We run test campaigns for propulsion groups and build our own rigs, which we set up in customers' halls. Those groups need to try landing control with a live engine before they risk a free flight. For them we need a wire-guided hydrogen peroxide lander demonstrator with its own guide tower: a small lander with engine, tank and legs that rises, hovers and settles on vertical wires and cannot leave them. We build two rigs a year.

The rig stands indoors on a concrete floor that may be drilled. Steam and splashed propellant will reach it, and nothing the liquid touches on its way to the engine may decompose it. The crew stays at our existing console, which supplies power and regulated nitrogen and reads height over the whole travel. Between flights the lander stands on its own feet on a bench.

Our prototype machine shop has no budget for dies or formers. Two fitters erect the rig without a crane.

| Need | Target or limit |
|---|---|
| Free vertical travel | 1,000 mm |
| Propellant carried | 2.8 kg |
| Full thrust | at least 1.2 times fuelled weight, throttled down to hover |
| Flight | 6 s, once in ten minutes |
| Console supply | 24 V DC, 162 W; nitrogen at 37.5 bar |
| Floor space and height | 2.8 x 1.3 m, 3.1 m high |
| Whole rig, empty | 180 kg at most |
| Tank proof | 1.5 times its relief setting, without yielding |
| Power lost | propellant shuts off, tank vents, both unaided |
| Engine stops at the top, tank full | caught, fit to fly again |
| Throttle stuck open, tank nearly empty | stopped at the top, fit to fly again |
| Parts and shop time | under 45,000 euro a rig |

## Design

The two accidents size the tower, and the hover sizes the engine. I allow 26 kg for the fuelled lander, 255 N. A fall through the full travel then brings 255 N x 1 m = 255 J. A runaway with 23 kg left and 345 N of thrust has about 119 N to spare, or 143 J over 1.2 m.

**A narrow tower that two people can put up**

The floor space is long and narrow, so I put 2,500 mm sills along its length and brace the posts only in that direction. Across it, rails and bolted corners have to do. A welded frame of 80 x 40 x 3 steel tube would be cheaper by the metre, but the same layout weighs about 168 kg before the lander goes in, which breaks the mass limit. It also needs a welding fixture. Slotted 6063 profile, 40 x 80 and 40 x 40, comes to about 115 kg. It is only sawn, and catalogue brackets join all of it but the braces. The front has no high rail, so the lander can be carried in there.

Two wires would leave the lander free to rock about the line between them. I use four, on a 380 mm square. The deck is an octagon with a guide in every second corner and the legs on flats between them. Turning it by 22.5 degrees squares the guides with the tower. Each PTFE liner is 30 mm long and bored 3.5 mm for a 3 mm rope, so the deck can tilt about 1 degree before the liners start to bend the ropes. A steel trim weight brings the centre of mass towards the thrust line.

**Catching nearly half a kilojoule**

Rubber alone is the simple answer. Squeezing 40 mm of pad to half gives 255 J / 0.02 m = 13 kN, or 3.2 kN a rope. My rope clamps hold 3 kN: four M4 screws press with about 10 kN, and two faces grip at a friction of 0.15. So each rope hangs from a bought hydraulic tension damper with 100 mm of stroke, rated 150 J and 2.5 kN. The worst fall starts from the squeezed upper buffers, 1.2 m up. With the damper stroke added its weight brings about 331 J, or 83 J each. I estimate 1.45 kN a rope, still to be tested. With a full tank the foam can push that up to 345 N x 1.2 m + 255 N x 0.1 m = 440 J, or 110 J each, and so to about 1.9 kN over the same stroke. Dampers of 1.5 kN and 120 J would pass the fall alone but not this; 2.5 kN and 150 J leave about a third in hand for the guesses. The 1.9 kN puts about 52 MPa into the head beams. Each beam end hangs by friction under two M8 screws, 0.95 kN apiece, against 1.5 kN at 10 kN of clamping. The dampers' gas preload of 700 N keeps them shut under the 500 N rope tension and the lander's weight.

At the top, four foam buffers 400 mm long give up half their length. I estimate 1.3 kN in all at the end of that squeeze, which is about the tower's own weight. An angle inside each end of the sills is therefore screwed to the concrete.

**Thrust from 37.5 bar**

The throat is 12.5 mm across, 123 mm2. At 19.7 bar in the chamber and a thrust coefficient of 1.43 it gives 345 N. I size the feed for 310 g/s, which allows for a poor catalyst. The bed is 72 mm across and 37 mm long, 151 cm3, so it takes 2.1 g/s per cm3. Head, chamber and nozzle are turned from 316 and bolted over metal C-rings, so the bed can be changed. Ceramic washers separate the hot engine from its aluminium struts.

The tank needs gas at the top and liquid at the bottom, and a bought gas cylinder usually has one neck. I weld a 316 shell, 150 mm outside with a 4 mm wall, between two domes. At four domes a year they are turned from solid, because a spinning former would never pay. The relief valve opens at 45 bar, so the proof is 68 bar. That gives 124 MPa in the shell and about 162 MPa in the dome's cone, against a yield of 205 MPa. The dome's knee also bends, so I want strain gauges there at the first proof.

**Valves that fail the right way**

For the throttle, a plain needle over the same 15.3 mm2 of opening would face 57 N at 37.5 bar, and the coil is rated at 40 N. A pressure-balanced sleeve over six 1.8 mm ports leaves only 17 N of spring and about 5 N of flow force. Lifting the shut-off's 5.5 mm seat directly would take 107 N at the relief pressure. The plunger opens a 1.6 mm pilot hole instead, 9 N plus 7 N of spring, and the feed pressure then lifts the PCTFE disc. Its coil gives 27 N when warm. The vent works the other way round: power holds it shut. Without power its 8 N spring opens the 1.2 mm orifice against 5.1 N. That lets out about 8 g/s, though, and the console has to send 10 in flight, so the tank would stay under pressure. A bought valve at the ground end of the nitrogen hose therefore springs shut when the power goes.

All three valves on the lander use the same sealed guide tube, so there is no sliding seal to the outside. Cores and plungers must be magnetic, so they are 430 with a fluoropolymer coat of 0.05 mm. That coat is the price of a sealed magnet: a pinhole would let the steel rust and decompose the peroxide. The plungers rub, so every coat must be tested for pinholes before fitting, and again at an interval that trials have to set.

Flights are short and rare, so the two feed coils can be 72 W units of 5% duty. With the 15 W vent coil and about 3 W of sensors that makes 162 W, and leaves nothing for the nitrogen valve's 18 W. So the shut-off's coil drops to 36 W once it has pulled in, before the throttle opens. Half the watts still give at least half the pull, 13 N, and the spring asks for 9 N at full lift. In flight all of it together takes 144 W.

**Making it and putting it together**

The deck is routed from 10 mm plate, with pockets down to 4 mm that take out about 2 kg. Blocks and ring halves are milled from 6061, the vent's body from 316, and round pieces are turned. Brace straps are laser-cut and bent. Fittings, transducers, coils and dampers are bought. Anything that needs a die or a former of its own is designed out.

The bed is stacked into the chamber and the head bolted on. One strut goes on, then the inlet elbow, and the last three struts follow once a spanner has locked the elbow. By then the tower is up. The lander is carried in and stands on trestles while the ropes are threaded and tightened, and the buffers are clamped last. Below its upper eye a rope carries only clamps and grips, so it draws out again and a liner or a whole buffer can be changed without cutting anything.

Power and signal cables and the nitrogen hose run down three legs and lie in loops on the floor, which give the slack for the lift. A laser sensor looks up from the deck at a white plate, 1,907 mm away at the bottom and 907 mm at the top. The 1 degree of play in the guides moves its spot about 33 mm, and the beams leave it 170 mm to each side.

**Against the brief**

- Travel: met, 1,000 mm. The buffer faces stand 1,033 mm apart, and the guide between them is 33 mm long.
- Propellant: met. 2.8 kg is 2 litres, and the straight shell alone holds 3.6.
- Thrust: 345 / 255 = 1.35 on paper, with the hover near 45% of the throttle's stroke; to be tested in a held-down firing.
- Flight: 2.8 kg lasts 9 s even at 310 g/s; to be confirmed in the same firing. The ten-minute turnaround isn't shown and has to be timed.
- Supply: met, 24 V and 144 of 162 W with the nitrogen valve; that the shut-off holds on half its power is to be confirmed on the bench. Full flow takes 0.22 l/s of nitrogen at 37.5 bar, about 10 g/s; whether the console delivers that is still to be asked.
- Space: met, 2,500 x 1,120 mm and 2,790 mm high over the target's screws, in 2,800 x 1,300 x 3,100.
- Mass: met by estimate, 150 to 160 kg against 180.
- Two fitters, no crane: met by weight; the heaviest lifts are a 10 kg post and, between two, the 23 kg lander.
- Height reading: the sensor reaches 2.5 m, enough for the whole travel. Through steam it is unproven; if the firing blinds it, it needs an air purge or a radar sensor.
- Standing on a bench: met; the nozzle ends 73 mm above the soles.
- Tank proof: to be tested, with the knee as the doubtful place; its bending must be calculated first.
- Power loss: met on paper, to be tested by cutting the power at full pressure. The springs win, and with the nitrogen valve shut nothing refills the tank. Empty of propellant it holds about 240 g of gas, which leaves at 8 g/s and ever more slowly, so venting takes a minute or two.
- Fall and runaway: to be tested, the fall with water aboard, the runaway by pulling the dry lander up with 345 N. In the ropes the weak spot is the damper, at 1.45 of its 2.5 kN, and at up to 1.9 when the foam pushes too. Before that, the deck's bending over its 4 mm pockets at 1.9 kN a guide has to be worked out, with wider ribs if it yields, and the foam's curve must show 143 J in half its length.
- Wetted materials: to be tested, coats for pinholes, and the 6061 block, 304 springs, FKM rings and the injector's 718 seal by soaking in propellant.
- Steam and splashes: open. The board's cover has open lead notches, so the board needs a sealing coat; the natural-rubber pads need a shield or another rubber.
- Cost: not costed; quotes and shop hours must be added up before release. Sawn profile, catalogue parts and the absence of dies and formers serve it.

One more trade-off: the shut throttle still leaks enough for an estimated 30 N of thrust. That warms the bed before lift-off, but only the shut-off closes tight.

design.py (build123d, millimetres) builds the pieces and their assembly, and ends with product, the parts list, where each made piece names the folder of its shop programs. Part 1 of 4:

FILE: design.py
"""Wire-guided hydrogen peroxide lander demonstrator in its guide tower."""
from collections import defaultdict, namedtuple
from contextlib import contextmanager
from math import atan2, cos, degrees, radians, sin, sqrt, tan

from build123d import *


UP, DOWN, EAST, WEST, NORTH, SOUTH = (0, 0, 1), (0, 0, -1), (1, 0, 0), (-1, 0, 0), (0, 1, 0), (0, -1, 0)
QUARTERS = (0, 90, 180, 270)
Thread = namedtuple("Thread", "d pitch core")
M3, M4, M5, M6, M8 = Thread(3, 0.5, 2.5), Thread(4, 0.7, 3.3), Thread(5, 0.8, 4.2), Thread(6, 1, 5), Thread(8, 1.25, 6.8)
M8F, M12F, M18F, M22F = Thread(8, 1, 7), Thread(12, 1, 11), Thread(18, 1, 17), Thread(22, 1.5, 20.5)
G18, G14 = Thread(9.73, 0.907, 8.8), Thread(13.16, 1.337, 11.8)  # ISO 228 ports G1/8 and G1/4
Relief = namedtuple("Relief", "d width")
SHIN_RELIEF, STUD_RELIEF, BONNET_RELIEF = Relief(6.2, 2.5), Relief(6.5, 1.5), Relief(19.6, 2.5)  # behind male threads
Circlip = namedtuple("Circlip", "d t groove back lug hole gap")
LEAD_IN = 0.5
Hole = namedtuple("Hole", "at along d depth thread tapped flat reamed", defaults=(None, 0, False, False))


def tapped(at, along, thread, length, depth=None):
    """A tapped hole, drilled three pitches deeper than its thread."""
    return Hole(at, along, thread.core, depth or round(length + 3 * thread.pitch, 1), thread, length)


def polar(r, angle, z=0):
    return Vector(r * cos(radians(angle)), r * sin(radians(angle)), z)


def facing(at, way, across=None):
    return Plane(at, x_dir=across, z_dir=way).location


def point(place, x=0, y=0, z=0):
    return (place * Pos(x, y, z)).position


def heading(place, way=UP):
    return point(place, *way) - place.position


# ---- Tower: slot 8 profile on a 40 grid
GRID = 40
SLOT_MOUTH, SLOT_LIP, SLOT_WIDTH, SLOT_SHOULDER, SLOT_DEPTH, CORE_HOLE, PROFILE_R = 8.2, 4.3, 20, 6.5, 12.3, 6.8, 2
VOID, VOID_AT = 5.5, 15  # corner voids
CLEAR_X, CLEAR_Y = 900, 960
POST_X, POST_Y, RAIL_Y = CLEAR_X / 2 + GRID / 2, CLEAR_Y / 2 + GRID, CLEAR_Y / 2 + 1.5 * GRID
LOW_RAIL_Z, HIGH_RAIL_Z = 535, 1600
POST_L, SILL_L = 2700, 2500
HEAD_Z, HEAD_RAIL_L = GRID + POST_L, CLEAR_X + 2 * GRID  # the head frame lies on the posts
BRACE_TOP, BRACE_ANGLE = 710, 45
BRACE_CUT = GRID / cos(radians(BRACE_ANGLE))
BRACE_RISE = BRACE_TOP - BRACE_CUT / 2 - GRID
BRACE_L = BRACE_RISE / sin(radians(BRACE_ANGLE))
BRACKET_T, BRACKET_WEB = 5, 3
SMALL_LEG, SMALL_W, SMALL_HOLE = 38, 36, 22
LARGE_LEG, LARGE_W, LARGE_HOLES = 72, 78, (24, 54)
STRAP_T, STRAP_W, STRAP_R, STRAP_TAB, STRAP_HOLE, M8_CLEAR = 5, 70, 8, 42, 28, 9
OUTER_STRAP, INNER_STRAP = (135, 28), (45, 50)  # the corner's angle, and how far from it the bends lie
TARGET_Y, TARGET_SIZE, TARGET_T, TARGET_SCREW_Y = 166, (420, 400), 2, 160  # the height sensor's target holds its spot to 5 degrees of tilt
FLOOR_ANGLE, FLOOR_L, FLOOR_X, FLOOR_SCREW_X = (60, 40, 6), 80, 1200, 25  # an angle inside each end of the sills is screwed to the floor
CONCRETE_HOLE, CONCRETE_Y = 12, 38  # for a concrete screw 10 x 70 of 2 kN working load, set on site once the tower stands plumb
POST_TAPE_Z, POST_TAPE_W, POST_TAPE_LAP = 1090, 35, 12

# ---- Guide ropes and buffers
ROPE_AT, ROPE_D, ROPE_GAP = 190, 3, 0.1
BEAM_X = ROPE_AT + GRID / 2  # the beams that the ropes are anchored to
ROPE_TURNS = {(-1, -1): 0, (1, -1): 90, (1, 1): 180, (-1, 1): 135}  # the side to which each tail stands
EYE_R, EYE_WIRE, LAY, ROPE_BEND, LOOP_W = 11.5, 7, ROPE_D + ROPE_GAP, 5, 12
ANCHOR_H, ANCHOR_IN = 70, 11
FORK_W, FORK_GAP, FORK_END, FORK_THROAT, FORK_BACK, FORK_HOLE = 16, 8, 10, 16, 24, 8.4  # a fork end of DIN 71752 G 8 x 16
PIN_OFF = EYE_R - EYE_WIRE / 2 - M8.d / 2  # a fork's bolt bears on the inside of its eye
JAW_PIN_Z, JAW_SHANK = GRID + ANCHOR_H + PIN_OFF, 102
BUCKLE_Z, BUCKLE_L, BUCKLE_BOSS, BUCKLE_SHANK, EYE_Z = 163, 150, 16, 90, 345
LOW_GRIPS, TAIL, TAIL_OUT = (405, 560), 150, 36
TOP_EYE_Z = HEAD_Z - ANCHOR_H
DAMPER_D, DAMPER_BODY, DAMPER_ROD, DAMPER_STROKE, DAMPER_L = 28, 190, 10, 100, 260
DAMPER_NEEDLE_Z = -44  # the needle that throttles its return
THIMBLE_T, THIMBLE_L, FERRULE_D, FERRULE_L, FERRULE_DROP = 0.8, 11, 6, 14, 40
CROWN_Z = TOP_EYE_Z - PIN_OFF - DAMPER_L - EYE_R + EYE_WIRE / 2 + THIMBLE_T + ROPE_D / 2  # the rope's highest point
CAP_D, CAP_H, CAP_TOP_D, CAP_SPIGOT = 54, 11, 22, 10
RUBBER_D, RUBBER_T, RUBBER_BORE = 66, 20, 15
COLLAR_D, COLLAR_T, STUB_D, STUB_L = 56, 6, 22, 26
COLLAR_SPIGOT, COLLAR_BORE, CAP_BORE = 12, 6, 4
CLAMP_L, CLAMP_GAP, CLAMP_SEAT, CLAMP_COUNTERBORE = 23, 0.6, 4.5, 7.5  # the rear half of each stub is a jaw that four screws draw onto the rope
CLAMP_SCREW_Y, CLAMP_PITCH = 5, 12
FOAM_D, FOAM_L = 65, 400  # the upper buffers
LIFT = 1000

# ---- Deck; in the lander's own frame its top is z = 0
DECK_Z, DECK_TURN = 835, -22.5
DECK_FLATS, DECK_T, DECK_BORE, TAPE_T = 530, 10, 80, 0.2
DECK_FLOOR, RIB_W, HUB_R, RIM_W, POCKET_R = 4, 16, 112, 30, 10  # pockets in the underside
GUIDES = [polar(ROPE_AT * sqrt(2), 225 - DECK_TURN + a) for a in QUARTERS]
GUIDE_D, GUIDE_L, GUIDE_OUT = 20, 15, 8
LINER_D, LINER_BORE, LINER_HEAD, LINER_HEAD_T, LINER_RECESS, LINER_DEPTH = 7, ROPE_D + 0.5, 11, 3, 12, 5.5
LINER_CLIP = Circlip(12.5, 1, 1.1, 1.7, 3.4, 1.5, 2)  # DIN 472 12 x 1

# ---- Bottle and cradle
SHELL_D, SHELL_Z, SHELL_TOP = 150, 70, 316
SHELL_WALL, DOME_WALL, DOME_FLOOR_D = 4, 4, 32
SEAM, SEAM_ROOT, SEAM_BEVEL, RIM_TAPER = 9, 1, 2, (-5, 4)  # each dome flares at 1 in 3 to the shell's section, and meets it in a V that the weld fills
SHELL_L = SHELL_TOP - SHELL_Z - 2 * SEAM
DOME_D, DOME_KNEE, DOME_R, DOME_SLOPE, NECK_D, DOME_H = 144, 40, 36, 36, 39, 94
RING_D, FLANGE_D, FLANGE_T, RING_GAP, RING_TURN = 160, 200, 6, 2, -60
UPPER_RING_Z, UPPER_COLLAR, LOWER_RING_Z, LOWER_COLLAR = 218, (-18, 26), 44, (-14, 22)
RING_SCREW_R, UPPER_SCREWS, LOWER_SCREWS = 89, 7, 9
LUG_OUT, LUG_T, LUG_H, LUG_SCREW, LUG_R = 96, 11, 9, 88, 3.5
UPRIGHT_OUT, UPRIGHT_BACK, UPRIGHT_IN, UPRIGHT_W = 105, 100.5, 81, 42
PAD_W, PAD_H, UPRIGHT_RIB, RIB_START, PAD_R = 30, 14, 8, 54, 4.5

# ---- Engine; its z = 0 is the joint between head and chamber
ENGINE_Z, ENGINE_FLANGE_D, ENGINE_FLANGE_T, ENGINE_BOLT_R, ENGINE_BOLTS = -148, 104, 7, 46.5, [22.5 + 45 * k for k in range(8)]
HEAD_D, HEAD_H, CHAMBER_D, CHAMBER_L = 72, 14, 82, 65
PORT_BOSS_D, PORT_TOP = 22, 24  # lifts the elbow's lock nut above the struts' feet
PILOT_D, PILOT_H, MANIFOLD_D, INJECTOR_T, INJECTOR_HOLE, HOLE_PITCH = 76, 2, 66, 3, 0.75, 9.5
PLATE_SEAL_D, PILOT_GAP = 72, 0.2  # a C-ring in the head's pilot clamps the injection plate on its ledge; the pilot itself stays clear, so that the flanges close
BED_D, BED_L, PLENUM_D, GAUZE_T = 72, 37, 60, 0.5  # 150 cm3 of catalyst, which takes 2 g/s a cm3 at full thrust
BED_PLATE_T, FOLLOWER_T, BED_HOLE = 5, 1.5, 4
BED_PLATE_HOLE, BED_PLATE_PITCH = 6, 9  # over a third of the plenum is open to the hot gas
WAVE_D, WAVE_W, WAVE_T, WAVES, WAVE_GAP = 71, 5, 0.7, 3, 6  # the bed's wave spring; its gap in degrees
WAVE_FREE, WAVE_H = 7.5, 3.5  # 31 N/mm: it presses the follower with 125 N, and with 60 N once the grains have settled by 2 mm
BED_PLATE_D, FOLLOWER_D, INJECTOR_D = BED_D - 1, BED_D - 0.4, PILOT_D - 0.4  # the bed plate heats sooner than the wall round it, and has room to grow
PLATE_TOP = -PILOT_H - PILOT_GAP
LEDGE = PLATE_TOP - INJECTOR_T
BED_FLOOR = LEDGE - WAVE_H - FOLLOWER_T - BED_L - 2 * GAUZE_T - BED_PLATE_T
SEAL_T, SEAL_ROOM = 1.3, 4.4  # a C-ring of 1.6, squeezed by 19%
LOCK_WASHER_T = 1.8
TAP_Z, TAP_ANGLE, PROBE_ANGLE = 6 - CHAMBER_L, 90, 135
PORT_FACE, PORT_FLAT_H, PORT_SEAL_T = CHAMBER_D / 2 - 0.8, 13, 1  # each of the two ports has a flat for its copper ring
NOZZLE_T, NOZZLE_L, NOZZLE_D, NOZZLE_BOLT_R, NOZZLE_PILOT = 5, 29, 26, 36, 2
THROAT_D, THROAT_Z, EXIT_ANGLE, EXIT_L = 12.5, -11, 14, 16
STRUT_W, STRUT_T, STRUT_FOOT, STRUT_R = 26, 12, 8, 4.5
STRUT_TOP, STRUT_LOW, STRUT_OUT, STRUT_IN = 52, 37, 80, 15
STRUT_SCREWS, DECK_SCREW_R, HEAD_SCREW_R, INSULATOR_T = 7, 71, 23, 1
STRUT_Z = ENGINE_Z + HEAD_H + INSULATOR_T
FEED_BAR, CHAMBER_BAR = 37.5, 20

# ---- Legs
LEG_ANGLE, FOOT_AT, SOLE_Z, LEG_TOP_Z = 14, 332, -315, -22
FOOT_D, FOOT_T, FOOT_BOSS, FOOT_H, THIGH_D, THIGH_L, SHIN_D = 66, 12, 26, 34, 15, 180, 12
FOOT_AXIS_Z, FOOT_SOCKET, SHIN_STUD, TONGUE_T, TONGUE_L, LEG_BOLTS = 25, 11, 14, 10, 30, (6, 19)
LEG_DROP = LEG_TOP_Z - SOLE_Z - FOOT_AXIS_Z
SHIN_L = round(LEG_DROP / cos(radians(LEG_ANGLE)) + FOOT_SOCKET - THIGH_L, 2)
LEG = Pos(FOOT_AT - LEG_DROP * tan(radians(LEG_ANGLE)), 0, LEG_TOP_Z) * Rot(0, -LEG_ANGLE, 0)
CLIP_W, CLIP_IN, CLIP_OUT, CLIP_TOP, CLIP_LOW, CLIP_SCREW_X, CLIP_SCREW_Y = 60, -22, 7, 6, -19, -14, 10
CHEEK_W, CHEEK_IN, CHEEK_OUT, CHEEK_LOW, CHEEK_R, FIT = 28, -9, 16, -48, 4.5, 0.1
LEG_BRACKET = Pos(DECK_FLATS / 2, 0, 0)

# ---- Solenoid cartridges; z = 0 is the face that they are screwed into
CAVITY_L, CAVITY_THREAD, ORING_BORE, ORING_CORD, ORING_DEPTH = 20, 14, 24, 2, 1.5
SEAT_D, SEAT_L, SEAT_FLANGE_D, SEAT_FLANGE_T, SEAT_H, SEAT_LAND, ORIFICE = 8, 6, 11, 1, 3.5, 0.5, 5.5
VENT_ORIFICE = 1.2  # the spring's 8 N reopen it against 5.1 N at the relief pressure
BONNET_D, BONNET_FLATS, BONNET_T, BONNET_THREAD, SLEEVE_D, SLEEVE_BORE, SLEEVE_TOP = 34, 30, 4, 10, 18, 16, 18
CORE_TOP, STUD_TOP, SPRING_BORE, WELD_BEVEL = 32, 40, 8, 0.5
POLE_Z = SLEEVE_TOP - LEAD_IN  # a core butts on its sleeve and is centred by a short cone, so the weld's root lies open
COAT = 0.05  # the fluoropolymer on all wetted 430; the sizes here are bare, and leave room for it
SPRING_D, SPRING_L, SPRING_FLOOR = 7.4, 13, 25
Spring = namedtuple("Spring", "wire coils free")
VALVE_SPRING, THROTTLE_SPRING = Spring(0.7, 6, 19), Spring(1, 7, 14.5)  # 7 N when fitted; 1.2 and 4.8 N/mm
PLUNGER_D, PLUNGER_FLAT, PLUNGER_TAPER, NOSE_D, STEM_D, TIP_D = 15.92 - 2 * COAT, 1.4, 3, 11, 4, 0.6  # the taper keeps the running fit away from the weld
DISC_D, DISC_NOSE_D, DISC_LOW, DISC_TOP = 15.9, 10, -12, -2  # the shut-off's disc is a free piston, and its play is its bleed
PILOT_HOLE, PILOT_HOLE_L, PILOT_OUTLET, PILOT_CONE_D = 1.6, 2, 3, 4
METER_D, METER_PLAY, METER_H, METER_BORE, METER_PORT, METER_PORTS, METER_LAP, BALANCE_HOLE = 8, 0.05, 7, 5.5, 1.8, 6, 0.3, 1.5
METER_REST, METER_PIP_D = 1.5, 3  # the shut sleeve rests on a pip on top of the post, with its edge clear of the post's root
WAIST_D, LAND_L, THROTTLE_STEM = 15.5, 4, 4  # the throttle sleeve runs on its post and on one short land
POLE_NOSE_D, POLE_GAP, POLE_LIP, POLE_CONE, POLE_RECESS = 12, 0.2, 0.4, 2, 3  # a coned pole pulls evenly over the stroke
CONE_Z = SLEEVE_TOP - POLE_CONE
THROTTLE_STROKE, SHUTOFF_STROKE = round(METER_LAP + METER_PORT + 3 * COAT, 2), 1.8  # the coat takes 0.15 off each
VENT_STROKE, VENT_GAP = 0.8, 1.2  # the vent's cone seats before its coated poles meet, also once it is lapped in
SEAT_Z, VENT_FLOOR = SEAT_H - CAVITY_L, POLE_Z - VENT_GAP + SPRING_L
VENT_OUTLET, VENT_STEP = 3, 31.5
VENT_FLATS = (NORTH, SOUTH)  # all of the vent's gas passes its plunger, on both sides, so that it doesn't blow the plunger shut
VENT_SLOT_W, VENT_SLOT_L, VENT_SLOT_FLOOR = 2, 3, STEM_D / 2 + 0.2  # a slot from each flat leads it under the pole gap and the spring's end
COIL_L, FEED_COIL_D, VENT_COIL_D, COIL_BOSS_D, COIL_BOSS_L = 30, 34, 40, 8, 4
BOOT_D, BOOT_END_D, BOOT_L, BOOT_DROOP = 12, 7, 55, 12
BOOT_BORE = COIL_BOSS_D - 0.5  # it is stretched over the boss

# ---- Valve blocks and pipework
BLOCK_W, BLOCK_H, VALVE_Z, BLOCK_EDGE = 66, 50, 24, 2
VALVE_BLOCK = Pos(-146, -118, 0) * Rot(0, 0, 225)
THROTTLE_Y, SHUTOFF_X, INLET_XY, OUTLET_XY, GAUGE_X, GAUGE_Z = -8, 16, (5, 16), (0, -24), 21.5, 38
PORT_PLUG_L, PORT_PLUG_OUT = 8, 2.5  # DIN 906 M8x1
THROTTLE, SHUTOFF = facing((BLOCK_W / 2, THROTTLE_Y, VALVE_Z), EAST, NORTH), facing((SHUTOFF_X, BLOCK_W / 2, VALVE_Z), NORTH, WEST)
BLOCK_SCREWS, STAND_SCREWS, VENT_SCREWS = [(-24, 4), (-24, -24), (24, -24)], [(-10, -10), (10, -10)], [(-15, 0), (15, 0)]
STAND_W, GAS_Z, VENT_L, VENT_W, VENT_H = 32, 27, 44, 34, 42
CROSS_Z, GAS_ANGLE, GAS_R, GAS_TURN, GAS_RUN = 447, -45, 110, -60, 66
GAS_BLOCK = Pos(polar(GAS_R, GAS_ANGLE) + polar(GAS_RUN, GAS_TURN)) * Rot(0, 0, GAS_TURN)
VENT_BODY, TAP_BLOCK, VENT_TEE_ARM = Pos(183, -40, 0) * Rot(0, 0, 10), Pos(182, 92, 0), 11
VENT_TEE, RELIEF_Z = VENT_BODY * Pos(-VENT_L / 2 - VENT_TEE_ARM, 0, GAS_Z), 84
OUTLET_Z, FEED_ANGLE, RISER_R, INLET_Z, ELBOW_Z, TAP_RUN_Z = -78, 232, 150, 72, -107, -38
TEE_ARM, CROSS_ARM, SMALL_ARM, HOSE_ARM, FILTER_L, CONNECTOR_L, SNUBBER_L = 20, 18, 14, 18, 106, 58, 44
RELIEF_BORE = 8.5  # 53 mm2 are free from the bottle to its burst disc
BURST_Z, BURST_PORT, BURST_PORT_Z = 29, 7, 49  # behind the disc two opposed ports, 77 mm2 together
DRAIN_CAP_HOLE = 1.5
STUD = {G14: 12, G18: 8, M6: 8}  # stud ends of ISO 1179 and ISO 9974, each with its own FKM or metal seal
PORT_TAP = {thread: round(length + 0.5 + 2.5 * thread.pitch) for thread, length in STUD.items()}  # the tap's tip: full thread 0.5 past the stud, and 2.5 pitches of lead
PORT_DRILL = {G14: 18.5, G18: 13}  # tap drill depths of ISO 1179-1
FEED_TUBE, GAS_TUBE, TAP_TUBE = (8, 1, 16), (6, 1, 12), (3, 0.5, 9)  # outside, wall, bend radius
SOCKET, SOCKET_AT = {8: 16, 6: 15, 3: 13}, 9  # depth of a twin-ferrule fitting's socket by tube size, and its floor from the fitting's centre or face
INLET, OUTLET = point(VALVE_BLOCK, *INLET_XY, INLET_Z), point(VALVE_BLOCK, *OUTLET_XY)
INLET_WAY = (polar(RISER_R, FEED_ANGLE, INLET_Z) - INLET).normalized()
ELBOW_ANGLE = degrees(atan2(OUTLET.Y, OUTLET.X))
# Each tube ends in a straight of 22 at least, the tap tube in one of 20.
RISER = [polar(TEE_ARM + FILTER_L - SOCKET[8], FEED_ANGLE, OUTLET_Z), polar(RISER_R, FEED_ANGLE, OUTLET_Z), polar(RISER_R, FEED_ANGLE, INLET_Z), INLET + INLET_WAY * SOCKET_AT]
INJECTOR_LINE = [polar(SOCKET_AT, ELBOW_ANGLE, ELBOW_Z), OUTLET + (0, 0, ELBOW_Z), OUTLET + (0, 0, -SOCKET_AT)]
GAS_LINE = [polar(CROSS_ARM + CONNECTOR_L - SOCKET[6], GAS_ANGLE, CROSS_Z), polar(GAS_R, GAS_ANGLE, CROSS_Z), polar(GAS_R, GAS_ANGLE, GAS_Z), point(GAS_BLOCK, -STAND_W / 2 - SOCKET_AT, 0, GAS_Z)]
VENT_RUN = (VENT_TEE.position - GAS_BLOCK.position).dot(heading(VENT_TEE, EAST)) / heading(GAS_BLOCK, NORTH).dot(heading(VENT_TEE, EAST))
VENT_LINE = [point(GAS_BLOCK, 0, STAND_W / 2 + SOCKET_AT, GAS_Z), point(GAS_BLOCK, 0, VENT_RUN, GAS_Z), point(VENT_TEE, 0, -SOCKET_AT)]
TAP_LINE = [polar(PORT_FACE + PORT_SEAL_T + SOCKET_AT, TAP_ANGLE, ENGINE_Z + TAP_Z), *(polar(TAP_BLOCK.position.Y, TAP_ANGLE, z) for z in (ENGINE_Z + TAP_Z, TAP_RUN_Z)), point(TAP_BLOCK, z=TAP_RUN_Z), point(TAP_BLOCK, z=-SOCKET_AT)]
RISER_SLOT = (RISER_R - 1, 52, 12)  # centre, length and width of the slot that the riser is passed through
GAUGE_D, GAUGE_HEX, GAUGE_L, PLUG_D, PLUG_L, PLUG_TIE_Z, GAUGE_TIE_Z = 27, 22, 79, 16, 52, 25, -13

# ---- Electrics
BOX, BOX_L, BOX_W, BOX_H, BOX_WALL = Pos(-19, -192, 0), 100, 70, 35, 2
BOX_REAR = 12  # room behind the board, in which the signal plug's wires gather
BOARD_L, BOARD_W, BOARD_T, BOARD_Z, BOARD_R, SPACER_L = 86, 62, 1.6, 6, 3, 25
BOARD_HOLES = [(x, y) for x in (-38, 38) for y in (-26, 26)]
HEADERS_Y, HEADER_X, HEADER_Y, LEAD_Z = (-15.5, -4.5, 5.5, 15.5), 33, 21, 11
INLINE, INLINE_D, INLINE_L, INLINE_SCREWS = Pos(76, -243, 0), 16, 52, [(-8, 13), (8, 13)]
PROBE_H, PROBE_D = 7, 2
PROBE_L = 440  # its tip stands in the last tenth of the propellant
GROUND_PLUG_L = 58
HEIGHT_SENSOR, SENSOR_LOW = Pos(polar(TARGET_Y, 90 - DECK_TURN)), -22  # it looks up at its target, clear of the steam
LEAD_HOLE, LEAD_HOLE_D, GROMMET_D, GROMMET_BORE, GROMMET_LIP = Vector(-150, 90, 0), 9, 12, 6, 1.5
JUNCTION, JUNCTION_L, JUNCTION_W, JUNCTION_H, JUNCTION_PITCH, JUNCTION_SCREWS = Pos(-180, 0, 0), 24, 34, 15, 10, [(0, -22), (0, 22)]
TRIM, TRIM_SIZE, TRIM_SCREWS = Pos(-10, 210, 0), (110, 40, 40), [(-35, 0), (35, 0)]  # brings the centre of mass onto the thrust line
LEAD_D, TWIN_D, POWER_D, HOSE_D, NOTCH_W, TIE_T, TIE_W = 3, 3.5, 5, 6, 7, 1, 3.6
SIGNAL_D = HOSE_D
UMBILICAL_D, HOSE_PAIR_D = 2 * TWIN_D + 0.1, HOSE_D + SIGNAL_D + 0.1  # two cables side by side; the hose beside the signal cable
CORD_GRIP, CORD_GRIP_SCREW = BOX * Pos(0, BOX_W / 2 + BOX_REAR + 7, 0), (-12, 0)
UMBILICAL_AT, HOSE_PAIR_AT = ((THIGH_D + d) / 2 + 0.4 for d in (UMBILICAL_D, HOSE_PAIR_D))
LEAD_AT, GAUGE_LEAD_AT = ((d + LEAD_D) / 2 + 0.5 for d in (PLUG_D, GAUGE_D))
LEG_TIES, ANKLE_TIE = (62, 118, 170), 232
TUBE_TIE_R, TUBE_TIE_TAIL = 95, 20


# ======== Features that several pieces share

def outline(plane, corners):
    """A face through corners (x, y), or (x, y, radius) where the corner is rounded."""
    with BuildSketch(plane) as sketch:
        with BuildLine():
            Polyline(*[c[:2] for c in corners], close=True)
        make_face()
        for x, y, radius in (c for c in corners if len(c) > 2):
            fillet(sketch.vertices().sort_by_distance((x, y, 0))[0], radius)
    return sketch.sketch


def drill(holes):
    for h in holes:
        r, plane = h.d / 2, Plane(h.at, z_dir=h.along)
        mouth = [(h.thread.d / 2, 0), (h.thread.d / 2, h.tapped), (r, h.tapped)] if h.thread else [(r, 0)]
        section = [(0, 0), *mouth, (r, h.depth), (0, h.depth + (0 if h.flat else r / tan(radians(59))))]
        revolve(outline(Plane(h.at, x_dir=plane.x_dir, z_dir=-plane.y_dir), section), Axis(h.at, h.along), mode=Mode.SUBTRACT)


def stack(way, start, steps, mode=Mode.ADD, at=(0, 0, 0)):
    """Rounds (diameter, length) and hexagons ("hex", across flats, length), one after another along a way."""
    for *kind, size, length in steps:
        with BuildSketch(Plane(at, z_dir=way).offset(start)) as section:
            RegularPolygon(size / 2, 6, major_radius=False) if kind else Circle(size / 2)
        extrude(section.sketch, length, dir=way, mode=mode)
        start += length


def turned(profile, holes=()):
    """A turned piece: profile is its outside from the lowest z up, and its inside likewise."""
    outside, inside = profile
    with BuildPart() as piece:
        revolve(outline(Plane.XZ, [*outside, *(inside[::-1] or [(0, outside[-1][1]), (0, outside[0][1])])]), Axis.Z)
        drill(holes)
    return piece.part


def washer(bore, d, thickness):
    return turned([[(r, 0), (r, thickness)] for r in (d / 2, bore / 2)])


def clip_groove(bore, clip, floor):
    return [(bore / 2, floor), (clip.d / 2, floor), (clip.d / 2, floor + clip.groove), (bore / 2, floor + clip.groove)]


def circlip(clip):
    y = (clip.gap + clip.lug) / 2 - 0.1
    x = sqrt(((clip.d - clip.lug) / 2 - 0.1) ** 2 - y ** 2)
    with BuildPart() as piece:
        with BuildSketch():
            Circle(clip.d / 2)
            with Locations((0.2 * clip.back, 0)):
                Circle(clip.d / 2 - 0.8 * clip.back, mode=Mode.SUBTRACT)
            with Locations((x, -y), (x, y)):
                Circle(clip.lug / 2)
                Circle(clip.hole / 2, mode=Mode.SUBTRACT)
            Rectangle(clip.d, clip.gap, align=(Align.MIN, Align.CENTER), mode=Mode.SUBTRACT)
        extrude(amount=clip.t)
    return piece.part


def showerhead(pitch):
    """37 places in three rings round a centre."""
    return [(0, 0), *(tuple(polar(ring * pitch, 60 * k / ring))[:2] for ring in (1, 2, 3) for k in range(6 * ring))]


# ======== Tower

def profile_section(cells):
    """Outline, voids and core holes of the profile that is one or two cells long in y."""
    half, long = GRID / 2, cells * GRID / 2
    centres = [(k - (cells - 1) / 2) * GRID for k in range(cells)]
    flank = [(SLOT_MOUTH / 2, 0), (SLOT_MOUTH / 2, SLOT_LIP), (SLOT_WIDTH / 2, SLOT_LIP), (SLOT_WIDTH / 2, SLOT_SHOULDER), (SLOT_WIDTH / 2 - SLOT_DEPTH + SLOT_SHOULDER, SLOT_DEPTH)]
    slot = [(-a, d) for a, d in flank] + flank[::-1]
    side = [*((a, d - long) for a, d in slot), (half, -long, PROFILE_R), *((half - d, c + a) for c in centres for a, d in slot), (half, long, PROFILE_R)]
    voids = [[(sx * VOID_AT + x * VOID / 2, sy * (long - half + VOID_AT) + y * VOID / 2) for x, y in ((-1, -1), (1, -1), (1, 1), (-1, 1))] for sx in (-1, 1) for sy in (-1, 1)]
    if cells == 2:
        lobe = [(4.4, -12.3), (9, -7.7), (17.5, -7.7), (17.5, 7.7), (9, 7.7), (4.4, 12.3)]
        voids.append(lobe + [(-x, -y) for x, y in lobe])
    return side + [(-c[0], -c[1], *c[2:]) for c in side], voids, [(0, c) for c in centres]


def profile(cells, length, mitre=0):
    corners, voids, cores = profile_section(cells)
    with BuildPart() as piece:
        with BuildSketch():
            add(outline(Plane.XY, corners))
            for void in voids:
                add(outline(Plane.XY, void), mode=Mode.SUBTRACT)
            with Locations(*cores):
                Circle(CORE_HOLE / 2, mode=Mode.SUBTRACT)
        extrude(amount=length / 2 + GRID * bool(mitre), both=True)
        for end in (-1, 1) if mitre else ():
            split(bisect_by=Plane((0, 0, end * length / 2), z_dir=(-sin(radians(mitre)), 0, end * cos(radians(mitre)))), keep=Keep.BOTTOM)
    return piece.part


def make_post():
    return profile(2, POST_L)


def make_sill():
    return profile(2, SILL_L)


def make_cross_sill():
    return profile(2, CLEAR_Y)


def make_brace():
    return profile(2, BRACE_L, BRACE_ANGLE)


def make_rail():
    return profile(1, CLEAR_X)


def make_side_rail():
    return profile(1, CLEAR_Y)


def make_head_rail():
    return profile(2, HEAD_RAIL_L)


def corner_bracket(leg, width, holes):
    with BuildPart() as piece:
        with BuildSketch(Plane.XZ):
            with BuildLine():
                Polyline((BRACKET_T, leg), (0, leg), (0, 0), (leg, 0), (leg, BRACKET_T))
                ThreePointArc((leg, BRACKET_T), (0.42 * leg, 0.42 * leg), (BRACKET_T, leg))
            make_face()
        extrude(amount=width / 2, both=True)
        with Locations((BRACKET_T, 0, BRACKET_T)):
            Box(leg, width - 2 * BRACKET_WEB, leg, align=(Align.MIN, Align.CENTER, Align.MIN), mode=Mode.SUBTRACT)
        drill([h for s, y in holes for h in (Hole((s, y, BRACKET_T), DOWN, 8.5, BRACKET_T + 1), Hole((BRACKET_T, y, s), WEST, 8.5, BRACKET_T + 1))])
    return piece.part


def make_small_bracket():
    return corner_bracket(SMALL_LEG, SMALL_W, [(SMALL_HOLE, 0)])


def make_large_bracket():
    return corner_bracket(LARGE_LEG, LARGE_W, [(s, y) for s in LARGE_HOLES for y in (-GRID / 2, GRID / 2)])


def slot_nut(holes):
    """Its origin lies in the profile's face, and the slot runs along x."""
    with BuildPart() as piece:
        extrude(outline(Plane.YZ, [(-8, -SLOT_LIP), (-8, -7.5), (-5, -11), (5, -11), (8, -7.5), (8, -SLOT_LIP)]), max(holes) + 10, both=True)
        drill([Hole((x, 0, 0), DOWN, M8.d, 12) for x in holes])
    return piece.part


TWIN_HOLES = [(s - sum(LARGE_HOLES) / 2) for s in LARGE_HOLES]


def make_slot_nut():
    return slot_nut([0])


def make_twin_slot_nut():
    return slot_nut(TWIN_HOLES)


def strap_faces(angle):
    """The two faces that a strap lies on. The corner is the origin, and the strap's bridge lies square to z."""
    half = radians(angle / 2)
    return [facing((0, 0, 0), (-s * cos(half), 0, sin(half)), (s * sin(half), 0, cos(half))) for s in (1, -1)]


def strap(angle, reach):
    inset, (right, _) = STRAP_T * tan(radians(45 - angle / 4)), strap_faces(angle)
    flat = lambda x, z: (point(right, x, 0, z).X, point(right, x, 0, z).Z)
    half = [(*flat(reach, 0), STRAP_R + STRAP_T), flat(reach + STRAP_TAB, 0), flat(reach + STRAP_TAB, STRAP_T), (*flat(reach + inset, STRAP_T), STRAP_R)]
    with BuildPart() as piece:
        extrude(outline(Plane.XZ, half + [(-c[0], *c[1:]) for c in half[::-1]]), STRAP_W / 2, both=True)
        drill([Hole(point(f, reach + STRAP_HOLE, y, STRAP_T), heading(f, DOWN), M8_CLEAR, STRAP_T + 1) for f in strap_faces(angle) for y in (-GRID / 2, GRID / 2)])
    return piece.part


def make_outer_strap():
    return strap(*OUTER_STRAP)


def make_inner_strap():
    return strap(*INNER_STRAP)


FLOOR_OUT, FLOOR_H, FLOOR_T = FLOOR_ANGLE
FLOOR_HOLES = [Hole((0, CONCRETE_Y, FLOOR_T), DOWN, CONCRETE_HOLE, FLOOR_T + 1), *(Hole((s * FLOOR_SCREW_X, FLOOR_T, GRID / 2), SOUTH, M8_CLEAR, FLOOR_T + 1) for s in (-1, 1))]


def make_floor_angle():
    with BuildPart() as piece:
        extrude(outline(Plane.YZ, [(0, 0), (FLOOR_OUT, 0), (FLOOR_OUT, FLOOR_T), (FLOOR_T, FLOOR_T), (FLOOR_T, FLOOR_H), (0, FLOOR_H)]), FLOOR_L / 2, both=True)
        drill(FLOOR_HOLES)
    return piece.part


def make_post_tape():
    """It lies across a post's wide face and round its corner."""
    with BuildPart() as piece:
        extrude(outline(Plane.XY, [(-TAPE_T, -TAPE_T), (POST_TAPE_LAP, -TAPE_T), (POST_TAPE_LAP, 0), (0, 0), (0, 2 * GRID - PROFILE_R), (-TAPE_T, 2 * GRID - PROFILE_R)]), POST_TAPE_W, dir=UP)
    return piece.part


TARGET_HOLES = [(x, y) for x in (-ROPE_AT, ROPE_AT) for y in (-TARGET_SCREW_Y, TARGET_SCREW_Y)]


def make_target_plate():
    with BuildPart() as piece:
        with BuildSketch():
            Rectangle(*TARGET_SIZE)
            with Locations(*TARGET_HOLES):
                Circle(M8_CLEAR / 2, mode=Mode.SUBTRACT)
        extrude(amount=TARGET_T)
    return piece.part


# ======== Ropes and buffers

def round_eye(crown, leg):
    """The rope's corners round an eye, from a point on one leg to the same on the other."""
    return [(LOOP_W / 2, leg), (LOOP_W / 2, crown), (-LOOP_W / 2, crown), (-LOOP_W / 2, leg)]


def make_rope():
    """The lower end is led through the turnbuckle's eye and back through two grips; the upper one is swaged round a thimble."""
    crown, (near, far), throat = EYE_Z + EYE_R - EYE_WIRE / 2 - ROPE_D / 2, LOW_GRIPS, CROWN_Z - FERRULE_DROP + 4
    lower = [(LAY + TAIL_OUT, far + 10 + TAIL), (LAY, far + 10), (LAY, near - 10), *round_eye(crown, crown + 12), (0, near - 10)]
    upper = [(LAY, CROWN_Z - FERRULE_DROP - FERRULE_L - ROPE_D), (LAY, throat), *round_eye(CROWN_Z, CROWN_Z - THIMBLE_L - 2), (0, throat)]
    with BuildPart() as piece:
        with BuildLine(Plane.XZ) as path:
            FilletPolyline(*lower, *upper[::-1], radius=ROPE_BEND)
        with BuildSketch(Plane(path.wire() @ 0, z_dir=path.wire() % 0)):
            Circle(ROPE_D / 2)
        sweep(path=path.wire())
    return piece.part


def make_rope_thimble():
    """A gutter that lines the loop; its points are left off"""
    with BuildPart() as piece:
        with BuildLine(Plane.XZ) as path:
            FilletPolyline(*round_eye(0, -THIMBLE_L), radius=ROPE_BEND)
        with BuildSketch(Plane.XY.offset(-THIMBLE_L)):
            with Locations((LOOP_W / 2, 0)):
                Circle(ROPE_D / 2 + THIMBLE_T)
                Circle(ROPE_D / 2, mode=Mode.SUBTRACT)
                Rectangle(LOOP_W, LOOP_W, align=(Align.MIN, Align.CENTER), mode=Mode.SUBTRACT)
        sweep(path=path.wire())
    return piece.part


def make_rope_ferrule():
    with BuildPart() as piece:
        with BuildSketch():
            with Locations((LAY / 2, 0)):
                SlotCenterToCenter(LAY, FERRULE_D)
            with Locations((0, 0), (LAY, 0)):
                Circle(ROPE_D / 2, mode=Mode.SUBTRACT)
        extrude(amount=-FERRULE_L)
    return piece.part


def make_rope_grip():
    with BuildPart() as piece:
        with BuildSketch():
            with Locations((0.5, 0)):
                RectangleRounded(12, 21, 3)
            with Locations((LAY / 2, 0)):
                SlotCenterToCenter(LAY, ROPE_D, mode=Mode.SUBTRACT)
        extrude(amount=5, both=True)
        for y in (-4.5, 4.5):
            stack(WEST, 4, [("hex", 7, 4.7), (4, 4)], at=(0, y, 0))
    return piece.part


def eye_bolt(length, d=M8.d):
    """Ring in the xz plane round the origin, shank toward -z."""
    with BuildPart() as piece:
        with BuildSketch():
            with Locations((EYE_R, 0)):
                Circle(EYE_WIRE / 2)
        revolve(axis=Axis.Y)
        stack(DOWN, EYE_R + 1, [(d, length - EYE_R - 1)])
    return piece.part


def fork(d, length):
    """Its bolt lies along y through the origin; a round of diameter d follows it toward -z, to that length."""
    with BuildPart() as piece:
        extrude(outline(Plane.XZ, [(-FORK_W / 2, -FORK_BACK), (FORK_W / 2, -FORK_BACK), (FORK_W / 2, FORK_END, 6), (-FORK_W / 2, FORK_END, 6)]), FORK_W / 2, both=True)
        Box(2 * FORK_W, FORK_GAP, 2 * FORK_THROAT, mode=Mode.SUBTRACT)
        stack(NORTH, -FORK_W / 2, [(FORK_HOLE, FORK_W)], Mode.SUBTRACT)
        stack(DOWN, FORK_BACK, [(d, length - FORK_BACK)])
    return piece.part


def make_anchor_eye():
    return eye_bolt(ANCHOR_H + ANCHOR_IN)


def make_turnbuckle_eye():
    return eye_bolt(BUCKLE_SHANK)


def make_turnbuckle_jaw():
    return fork(M8.d, JAW_SHANK)


def make_rope_damper():
    """Drawn out, it drives its oil through an orifice and a check valve; the oil can only come back past the needle."""
    with BuildPart() as piece:
        add(fork(DAMPER_D, FORK_BACK + DAMPER_BODY))
        stack(EAST, DAMPER_D / 2 - 2, [("hex", 11, 6), (9, 7)], at=(0, 0, DAMPER_NEEDLE_Z))
        stack(UP, -FORK_BACK - DAMPER_BODY, [(DAMPER_ROD, DAMPER_STROKE + 20)], Mode.SUBTRACT)
    return piece.part


def make_damper_rod():
    return eye_bolt(DAMPER_L - FORK_BACK - DAMPER_BODY + DAMPER_STROKE + 20, DAMPER_ROD)


def make_turnbuckle_body():
    with BuildPart() as piece:
        extrude(outline(Plane.XZ, [(-7, 0), (7, 0), (10.5, 16, 20), (10.5, BUCKLE_L - 16, 20), (7, BUCKLE_L), (-7, BUCKLE_L), (-10.5, BUCKLE_L - 16, 20), (-10.5, 16, 20)]), 6, both=True)
        with Locations((0, 0, BUCKLE_L / 2)):
            Box(11, 14, BUCKLE_L - 2 * BUCKLE_BOSS, mode=Mode.SUBTRACT)
        stack(UP, 0, [(M8.d, BUCKLE_L)], Mode.SUBTRACT)
    return piece.part


SPIGOT_R = RUBBER_BORE / 2 - 0.1
STUB_END = -COLLAR_T - STUB_L
CLAMP_TOP = STUB_END + CLAMP_L
STUB, ROPE_GROOVE = [(STUB_D / 2 - 1, STUB_END), (STUB_D / 2, STUB_END + 1)], [(ROPE_D / 2, STUB_END), (ROPE_D / 2, CLAMP_TOP)]
COLLAR = ([*STUB, (STUB_D / 2, -COLLAR_T, 2), (COLLAR_D / 2 - 2, -COLLAR_T), (COLLAR_D / 2, 2 - COLLAR_T), (COLLAR_D / 2, 0), (SPIGOT_R, 0), (SPIGOT_R, COLLAR_SPIGOT - 1), (SPIGOT_R - 1, COLLAR_SPIGOT)],
          [*ROPE_GROOVE, (COLLAR_BORE / 2, CLAMP_TOP), (COLLAR_BORE / 2, COLLAR_SPIGOT)])
CLAMP_JAW = ([*STUB, (STUB_D / 2, CLAMP_TOP)], ROPE_GROOVE)
CLAMP_SCREWS = [(a * CLAMP_SCREW_Y, STUB_END + (CLAMP_L + b * CLAMP_PITCH) / 2) for a in (-1, 1) for b in (-1, 1)]
COLLAR_HOLES = [tapped((-CLAMP_GAP / 2, *yz), WEST, M4, STUB_D / 2, STUB_D / 2 + 1) for yz in CLAMP_SCREWS]
CLAMP_JAW_HOLES = [h for yz in CLAMP_SCREWS for h in (Hole((STUB_D / 2, *yz), WEST, CLAMP_COUNTERBORE, STUB_D / 2 - CLAMP_SEAT, flat=True), Hole((CLAMP_SEAT, *yz), WEST, 4.5, CLAMP_SEAT))]
CAP = ([(SPIGOT_R - 1, -CAP_SPIGOT), (SPIGOT_R, 1 - CAP_SPIGOT), (SPIGOT_R, 0), (CAP_D / 2, 0), (CAP_D / 2, 3), (CAP_TOP_D / 2 + 2, CAP_H - 3), (CAP_TOP_D / 2, CAP_H)], [(CAP_BORE / 2, -CAP_SPIGOT), (CAP_BORE / 2, CAP_H)])


def make_buffer_collar():
    """Half of its stub is cut away for the jaw, which the rope's pull seats against the shoulder that is left."""
    with BuildPart() as piece:
        add(turned(COLLAR))
        with Locations((-CLAMP_GAP / 2, 0, CLAMP_TOP)):
            Box(STUB_D, 2 * STUB_D, STUB_L, align=(Align.MIN, Align.CENTER, Align.MAX), mode=Mode.SUBTRACT)
        drill(COLLAR_HOLES)
    return piece.part


def make_clamp_jaw():
    with BuildPart() as piece:
        add(turned(CLAMP_JAW))
        split(bisect_by=Plane((CLAMP_GAP / 2, 0, 0), z_dir=EAST))
        drill(CLAMP_JAW_HOLES)
    return piece.part


def make_buffer_cap():
    return turned(CAP)


def make_buffer_rubber():
    return turned(([(RUBBER_D / 2, 0), (RUBBER_D / 2, RUBBER_T)], [(RUBBER_BORE / 2, 0), (RUBBER_BORE / 2, RUBBER_T)]))


def make_buffer_foam():
    return washer(RUBBER_BORE, FOAM_D, FOAM_L)


# ======== Deck, guides and legs

def pairs(r, apart, angles=QUARTERS, z=0):
    return [point(Rot(0, 0, a), r, y, z) for a in angles for y in (-apart, apart)]


BLOCK_FIXINGS = [point(place, *xy) for place, spots in ((VALVE_BLOCK, BLOCK_SCREWS), (GAS_BLOCK, STAND_SCREWS), (TAP_BLOCK, STAND_SCREWS), (VENT_BODY, VENT_SCREWS), (TRIM, TRIM_SCREWS)) for xy in spots]
DECK_HOLES = [  # drilled from below
    *(Hole(p - (0, 0, DECK_T), UP, d, DECK_T + 0.5) for d, spots in ((12.1, GUIDES), (4.5, pairs(DECK_FLATS / 2 + CLIP_SCREW_X, CLIP_SCREW_Y)), (5.5, pairs(RING_SCREW_R, LOWER_SCREWS) + BLOCK_FIXINGS)) for p in spots),
    *(tapped(p - (0, 0, DECK_T), UP, M5, DECK_T, DECK_T + 0.5) for p in pairs(DECK_SCREW_R, STRUT_SCREWS)),
    *(tapped(point(place, *xy, -DECK_FLOOR), UP, M3, DECK_FLOOR, DECK_FLOOR + 0.5) for place, spots in ((BOX, BOARD_HOLES), (INLINE, INLINE_SCREWS), (JUNCTION, JUNCTION_SCREWS), (CORD_GRIP, [CORD_GRIP_SCREW])) for xy in spots),
    Hole(LEAD_HOLE - (0, 0, DECK_FLOOR), UP, LEAD_HOLE_D, DECK_FLOOR + 0.5)]
DECK_WINDOWS = [(Vector(), DECK_BORE), (OUTLET, 26), (TAP_BLOCK.position, 15), (HEIGHT_SENSOR.position, 18.5)]


def make_deck():
    inner, outer, slope = HUB_R, DECK_FLATS / 2 - RIM_W, tan(radians(22.5))
    first = (inner - RIB_W / 2 * sin(radians(22.5))) / cos(radians(22.5))
    corners = [(first, RIB_W / 2), (outer, RIB_W / 2), (outer, outer * slope), *(tuple(point(Rot(0, 0, 45), x, -RIB_W / 2))[:2] for x in (outer, first))]
    with BuildPart() as piece:
        with BuildSketch():
            RegularPolygon(DECK_FLATS / 2, 8, major_radius=False, rotation=22.5)
            for at, d in DECK_WINDOWS:
                with Locations(at):
                    Circle(d / 2, mode=Mode.SUBTRACT)
            with Locations(polar(RISER_SLOT[0], FEED_ANGLE)):
                SlotOverall(*RISER_SLOT[1:], rotation=FEED_ANGLE, mode=Mode.SUBTRACT)
        extrude(amount=-DECK_T)
        with BuildSketch(Plane.XY.offset(-DECK_T)):
            with PolarLocations(0, 8):
                add(outline(Plane.XY, [(*c, POCKET_R) for c in corners]))
        extrude(amount=DECK_T - DECK_FLOOR, dir=UP, mode=Mode.SUBTRACT)
        drill(DECK_HOLES)
    return piece.part


def make_edge_tape():
    with BuildPart() as piece:
        with BuildSketch():
            RegularPolygon(DECK_FLATS / 2 + TAPE_T, 8, major_radius=False, rotation=22.5)
            RegularPolygon(DECK_FLATS / 2, 8, major_radius=False, rotation=22.5, mode=Mode.SUBTRACT)
        extrude(amount=-DECK_T)
    return piece.part


GUIDE_TOP, LINER_SEAT = DECK_T + GUIDE_OUT, LINER_DEPTH - GUIDE_L
LINER_GROOVE = LINER_SEAT - LINER_HEAD_T - FIT - LINER_CLIP.groove
GUIDE = ([(GUIDE_D / 2 - 1, -GUIDE_L), (GUIDE_D / 2, 1 - GUIDE_L), (GUIDE_D / 2, 0), (M12F.d / 2, 0), (M12F.d / 2, GUIDE_TOP - 0.8), (M12F.d / 2 - 0.8, GUIDE_TOP)],
         [(LINER_RECESS / 2, -GUIDE_L), *clip_groove(LINER_RECESS, LINER_CLIP, LINER_GROOVE), (LINER_RECESS / 2, LINER_SEAT), (LINER_D / 2, LINER_SEAT), (LINER_D / 2, GUIDE_TOP)])
LINER_L, LINER_R = GUIDE_TOP - LINER_SEAT - 0.5, (LINER_D - 0.06) / 2
LINER = ([(LINER_HEAD / 2, -LINER_HEAD_T), (LINER_HEAD / 2, 0), (LINER_R, 0), (LINER_R, LINER_L - 1), (LINER_R - 0.5, LINER_L)], [(LINER_BORE / 2, -LINER_HEAD_T), (LINER_BORE / 2, LINER_L)])


def make_guide_housing():
    return turned(GUIDE)


def make_guide_liner():
    return turned(LINER)


def make_liner_circlip():
    return circlip(LINER_CLIP)


JAW_Z, JAW_FLOOR = -DECK_T - FIT, 0.5
BRACKET_HOLES = [h for y in (-CLIP_SCREW_Y, CLIP_SCREW_Y) for h in (Hole((CLIP_SCREW_X, y, CLIP_TOP), DOWN, 4.5, CLIP_TOP + 1), tapped((CLIP_SCREW_X, y, CLIP_LOW), UP, M4, JAW_Z - CLIP_LOW + 1.5, JAW_Z - CLIP_LOW + 3.5))]
BRACKET_HOLES += [Hole(point(LEG_BRACKET.inverse() * LEG, 0, -CHEEK_W / 2, -s), NORTH, 4.1, CHEEK_W + 1) for s in LEG_BOLTS]

def make_leg_bracket():
    """A clip over the deck's edge, with two cheeks for the leg's tongue and a channel for the cable."""
    half = [(CLIP_IN, CLIP_W / 2, 2), (CLIP_OUT, CLIP_W / 2, 2), (CLIP_OUT, CHEEK_W / 2, CHEEK_R), (CHEEK_OUT, CHEEK_W / 2, 2), (CHEEK_OUT, TONGUE_T / 2 + FIT / 2), (CLIP_OUT, TONGUE_T / 2 + FIT / 2, CHEEK_R)]
    with BuildPart() as piece:
        extrude(outline(Plane.XY.offset(CLIP_LOW), half + [(x, -y, *r) for x, y, *r in half[::-1]]), CLIP_TOP - CLIP_LOW, dir=UP)
        for s in (-1, 1):
            cheek = [(CHEEK_IN, s * (TONGUE_T + FIT) / 2), (CHEEK_OUT, s * (TONGUE_T + FIT) / 2), (CHEEK_OUT, s * CHEEK_W / 2, 2), (CHEEK_IN, s * CHEEK_W / 2, 2)]
            extrude(outline(Plane.XY.offset(CLIP_LOW), cheek), CLIP_LOW - CHEEK_LOW, dir=DOWN)
        with Locations((JAW_FLOOR, 0, 0)):
            Box(2 * -CLIP_IN, 2 * CLIP_W, -JAW_Z, align=(Align.MAX, Align.CENTER, Align.MAX), mode=Mode.SUBTRACT)
        drill(BRACKET_HOLES)
    return piece.part


THIGH = ([(THIGH_D / 2 - 1.2, -THIGH_L), (THIGH_D / 2, 3 - THIGH_L), (THIGH_D / 2, -1), (THIGH_D / 2 - 1, 0)], [])
THIGH_HOLES = [tapped((0, 0, -THIGH_L), UP, M8, SHIN_STUD + 2), *(Hole((0, -TONGUE_T / 2, -s), NORTH, 4.1, TONGUE_T + 1) for s in LEG_BOLTS)]
TONGUE_R = 4
SHIN = ([(SHIN_D / 2 - 0.6, -SHIN_L), (SHIN_D / 2, 0.6 - SHIN_L), (SHIN_D / 2, 0), (SHIN_RELIEF.d / 2, 0), (SHIN_RELIEF.d / 2, SHIN_RELIEF.width), (M8.d / 2, SHIN_RELIEF.width), (M8.d / 2, SHIN_STUD - 1), (M8.d / 2 - 1, SHIN_STUD)], [])
FOOT = ([(FOOT_D / 2, 0, 6), (FOOT_D / 2, FOOT_T - 1.5, 4), (FOOT_BOSS / 2, FOOT_T + 1, 4), (FOOT_BOSS / 2, FOOT_H - 1), (FOOT_BOSS / 2 - 1, FOOT_H)], [])
FOOT_AXIS = Pos(0, 0, FOOT_AXIS_Z) * Rot(0, -LEG_ANGLE, 0)
FOOT_HOLES = [Hole(point(FOOT_AXIS, z=12), heading(FOOT_AXIS, DOWN), SHIN_D + FIT, 12 + FOOT_SOCKET, flat=True), tapped((-FOOT_BOSS / 2, 0, FOOT_AXIS_Z), EAST, M4, 9, 12)]


def make_thigh():
    with BuildPart() as piece:
        add(turned(THIGH))
        for s in (-1, 1):
            extrude(outline(Plane.YZ, [(s * TONGUE_T / 2, 1), (s * TONGUE_T / 2, -TONGUE_L - TONGUE_R, TONGUE_R), (s * THIGH_D, -TONGUE_L - TONGUE_R), (s * THIGH_D, 1)]), THIGH_D, both=True, mode=Mode.SUBTRACT)
        drill(THIGH_HOLES)
    return piece.part


def make_shin():
    return turned(SHIN)


def make_foot():
    return turned(FOOT, FOOT_HOLES)


# ======== Bottle and cradle

def cone_z(r, wall=0):
    return DOME_KNEE + (DOME_D / 2 - r) * tan(radians(DOME_SLOPE)) - wall / cos(radians(DOME_SLOPE))


SHELL_R, BORE_R = SHELL_D / 2, SHELL_D / 2 - SHELL_WALL
DOME_FLOOR = round(cone_z(DOME_FLOOR_D / 2, DOME_WALL), 2)
DOME = ([(BORE_R + SEAM_ROOT, -SEAM), (SHELL_R, SEAM_BEVEL - SEAM), (SHELL_R, RIM_TAPER[0]), (DOME_D / 2, RIM_TAPER[1]), (DOME_D / 2, DOME_KNEE, DOME_R), (NECK_D / 2, cone_z(NECK_D / 2), 4), (NECK_D / 2, DOME_H - 1.5), (NECK_D / 2 - 1.5, DOME_H)],
        [(BORE_R, -SEAM), (BORE_R, RIM_TAPER[0] - 1), (DOME_D / 2 - DOME_WALL, RIM_TAPER[1] - 1), (DOME_D / 2 - DOME_WALL, cone_z(DOME_D / 2 - DOME_WALL, DOME_WALL), DOME_R - DOME_WALL), (DOME_FLOOR_D / 2, DOME_FLOOR), (G14.d / 2, DOME_FLOOR), (G14.d / 2, DOME_H)])
SHELL = ([(BORE_R + SEAM_ROOT, 0), (SHELL_R, SEAM_BEVEL), (SHELL_R, SHELL_L - SEAM_BEVEL), (BORE_R + SEAM_ROOT, SHELL_L)], [(BORE_R, 0), (BORE_R, SHELL_L)])


def make_dome():
    return turned(DOME)


def make_shell():
    return turned(SHELL)


LUG_Z, LUG_BACK = FLANGE_T + LUG_H / 2, RING_GAP / 2 + LUG_T
LUG_HOLES = [Hole((LUG_SCREW, RING_GAP / 2, LUG_Z), NORTH, 4.5, LUG_T + 1), tapped((-LUG_SCREW, RING_GAP / 2, LUG_Z), NORTH, M4, LUG_T + 1.5, LUG_T + 3)]
UPPER_RING_HOLES = [Hole(p, DOWN, 4.5, FLANGE_T + 1) for p in pairs(RING_SCREW_R, UPPER_SCREWS, (-RING_TURN, 90 - RING_TURN), FLANGE_T)]
LOWER_RING_HOLES = [tapped(p, DOWN, M5, FLANGE_T + 2, FLANGE_T + 4) for p in pairs(RING_SCREW_R, LOWER_SCREWS, (-RING_TURN, 90 - RING_TURN), FLANGE_T)]


def ring_half(bore, collar, holes):
    with BuildPart() as piece:
        with BuildSketch(Plane.XY.offset(collar[0])):
            Circle(RING_D / 2)
        extrude(amount=collar[1] - collar[0])
        with BuildSketch():
            Circle(FLANGE_D / 2)
        extrude(amount=FLANGE_T)
        with BuildSketch(Plane.XY.offset(FLANGE_T)) as lugs:
            Circle(RING_D / 2)
            Rectangle(2 * LUG_OUT, 2 * LUG_BACK)
            fillet([v for v in lugs.vertices() if abs(v.X) < RING_D / 2 and v.Y > 1], LUG_R)
        extrude(amount=LUG_H)
        stack(UP, collar[0], [(bore, collar[1] - collar[0])], Mode.SUBTRACT)
        split(bisect_by=Plane((0, RING_GAP / 2, 0), z_dir=NORTH))
        drill(LUG_HOLES + holes)
    return piece.part


def make_upper_ring_half():
    return ring_half(SHELL_D, UPPER_COLLAR, UPPER_RING_HOLES)


def make_lower_ring_half():
    return ring_half(DOME_D, LOWER_COLLAR, LOWER_RING_HOLES)


UPRIGHT_HOLES = [*(tapped(p, DOWN, M4, 8) for p in pairs(RING_SCREW_R, UPPER_SCREWS, (0,), UPPER_RING_Z)), *(Hole(p, UP, 5.5, LOWER_RING_Z + 1) for p in pairs(RING_SCREW_R, LOWER_SCREWS, (0,)))]


def make_upright():
    """A flat back, with a foot under the lower ring, and a rib that ends in a pad under the upper one."""
    back = Plane.YZ.offset(UPRIGHT_BACK)
    half = [(UPRIGHT_RIB / 2, RIB_START), (UPRIGHT_RIB / 2, UPPER_RING_Z - PAD_H, PAD_R), (PAD_W / 2, UPPER_RING_Z - PAD_H), (PAD_W / 2, UPPER_RING_Z)]
    with BuildPart() as piece:
        with BuildSketch(back):
            Rectangle(UPRIGHT_W, UPPER_RING_Z + FLANGE_T, align=(Align.CENTER, Align.MIN))
        extrude(amount=UPRIGHT_OUT - UPRIGHT_BACK)
        with BuildSketch(back):
            Rectangle(PAD_W, LOWER_RING_Z, align=(Align.CENTER, Align.MIN))
        extrude(amount=UPRIGHT_IN - UPRIGHT_BACK)
        extrude(outline(back, half + [(-c[0], *c[1:]) for c in half[::-1]]), UPRIGHT_BACK - UPRIGHT_IN, dir=WEST)
        drill(UPRIGHT_HOLES)
    return piece.part


# ======== Engine

STRUT_HOLES = [*(Hole(p, DOWN, 5.5, STRUT_FOOT + 1) for p in pairs(DECK_SCREW_R, STRUT_SCREWS, (0,), -DECK_T)), *(Hole(p, UP, 4.5, STRUT_FOOT + 1) for p in pairs(HEAD_SCREW_R, STRUT_SCREWS, (0,), STRUT_Z))]


def make_strut():
    at = lambda z, side: (STRUT_LOW + (STRUT_TOP - STRUT_LOW) * (z - STRUT_Z) / (-DECK_T - STRUT_Z) + side * STRUT_T / 2, z)
    top, low = -DECK_T - STRUT_FOOT, STRUT_Z + STRUT_FOOT
    with BuildPart() as piece:
        extrude(outline(Plane.XZ, [at(-DECK_T, -1), (STRUT_OUT, -DECK_T), (STRUT_OUT, top, 2), (*at(top, 1), STRUT_R), at(STRUT_Z, 1), (STRUT_IN, STRUT_Z), (STRUT_IN, low, 2), (*at(low, -1), STRUT_R)]), STRUT_W / 2, both=True)
        drill(STRUT_HOLES)
    return piece.part


RIM, PORT_FLOOR = ENGINE_FLANGE_D / 2, PORT_TOP - PORT_TAP[G14]
HEAD = ([(PILOT_D / 2 - 0.55, -PILOT_H), (PILOT_D / 2 - 0.05, 0.5 - PILOT_H), (PILOT_D / 2 - 0.05, 0), (RIM, 0), (RIM, ENGINE_FLANGE_T - 1), (RIM - 1, ENGINE_FLANGE_T), (HEAD_D / 2, ENGINE_FLANGE_T, 1), (HEAD_D / 2, HEAD_H - 1), (HEAD_D / 2 - 1, HEAD_H),
         (PORT_BOSS_D / 2, HEAD_H, 1), (PORT_BOSS_D / 2, PORT_TOP - 0.5), (PORT_BOSS_D / 2 - 0.5, PORT_TOP)],
        [(PLATE_SEAL_D / 2, -PILOT_H), (PLATE_SEAL_D / 2, PLATE_TOP + SEAL_T), (MANIFOLD_D / 2, PLATE_TOP + SEAL_T), (MANIFOLD_D / 2, 0), (G14.core / 2, 0), (G14.core / 2, PORT_FLOOR), (G14.d / 2, PORT_FLOOR), (G14.d / 2, PORT_TOP)])
HEAD_HOLES = [*(Hole(polar(ENGINE_BOLT_R, a, ENGINE_FLANGE_T), DOWN, 5.5, ENGINE_FLANGE_T + 1) for a in ENGINE_BOLTS), *(tapped(p, DOWN, M4, 8.5) for p in pairs(HEAD_SCREW_R, STRUT_SCREWS, z=HEAD_H))]
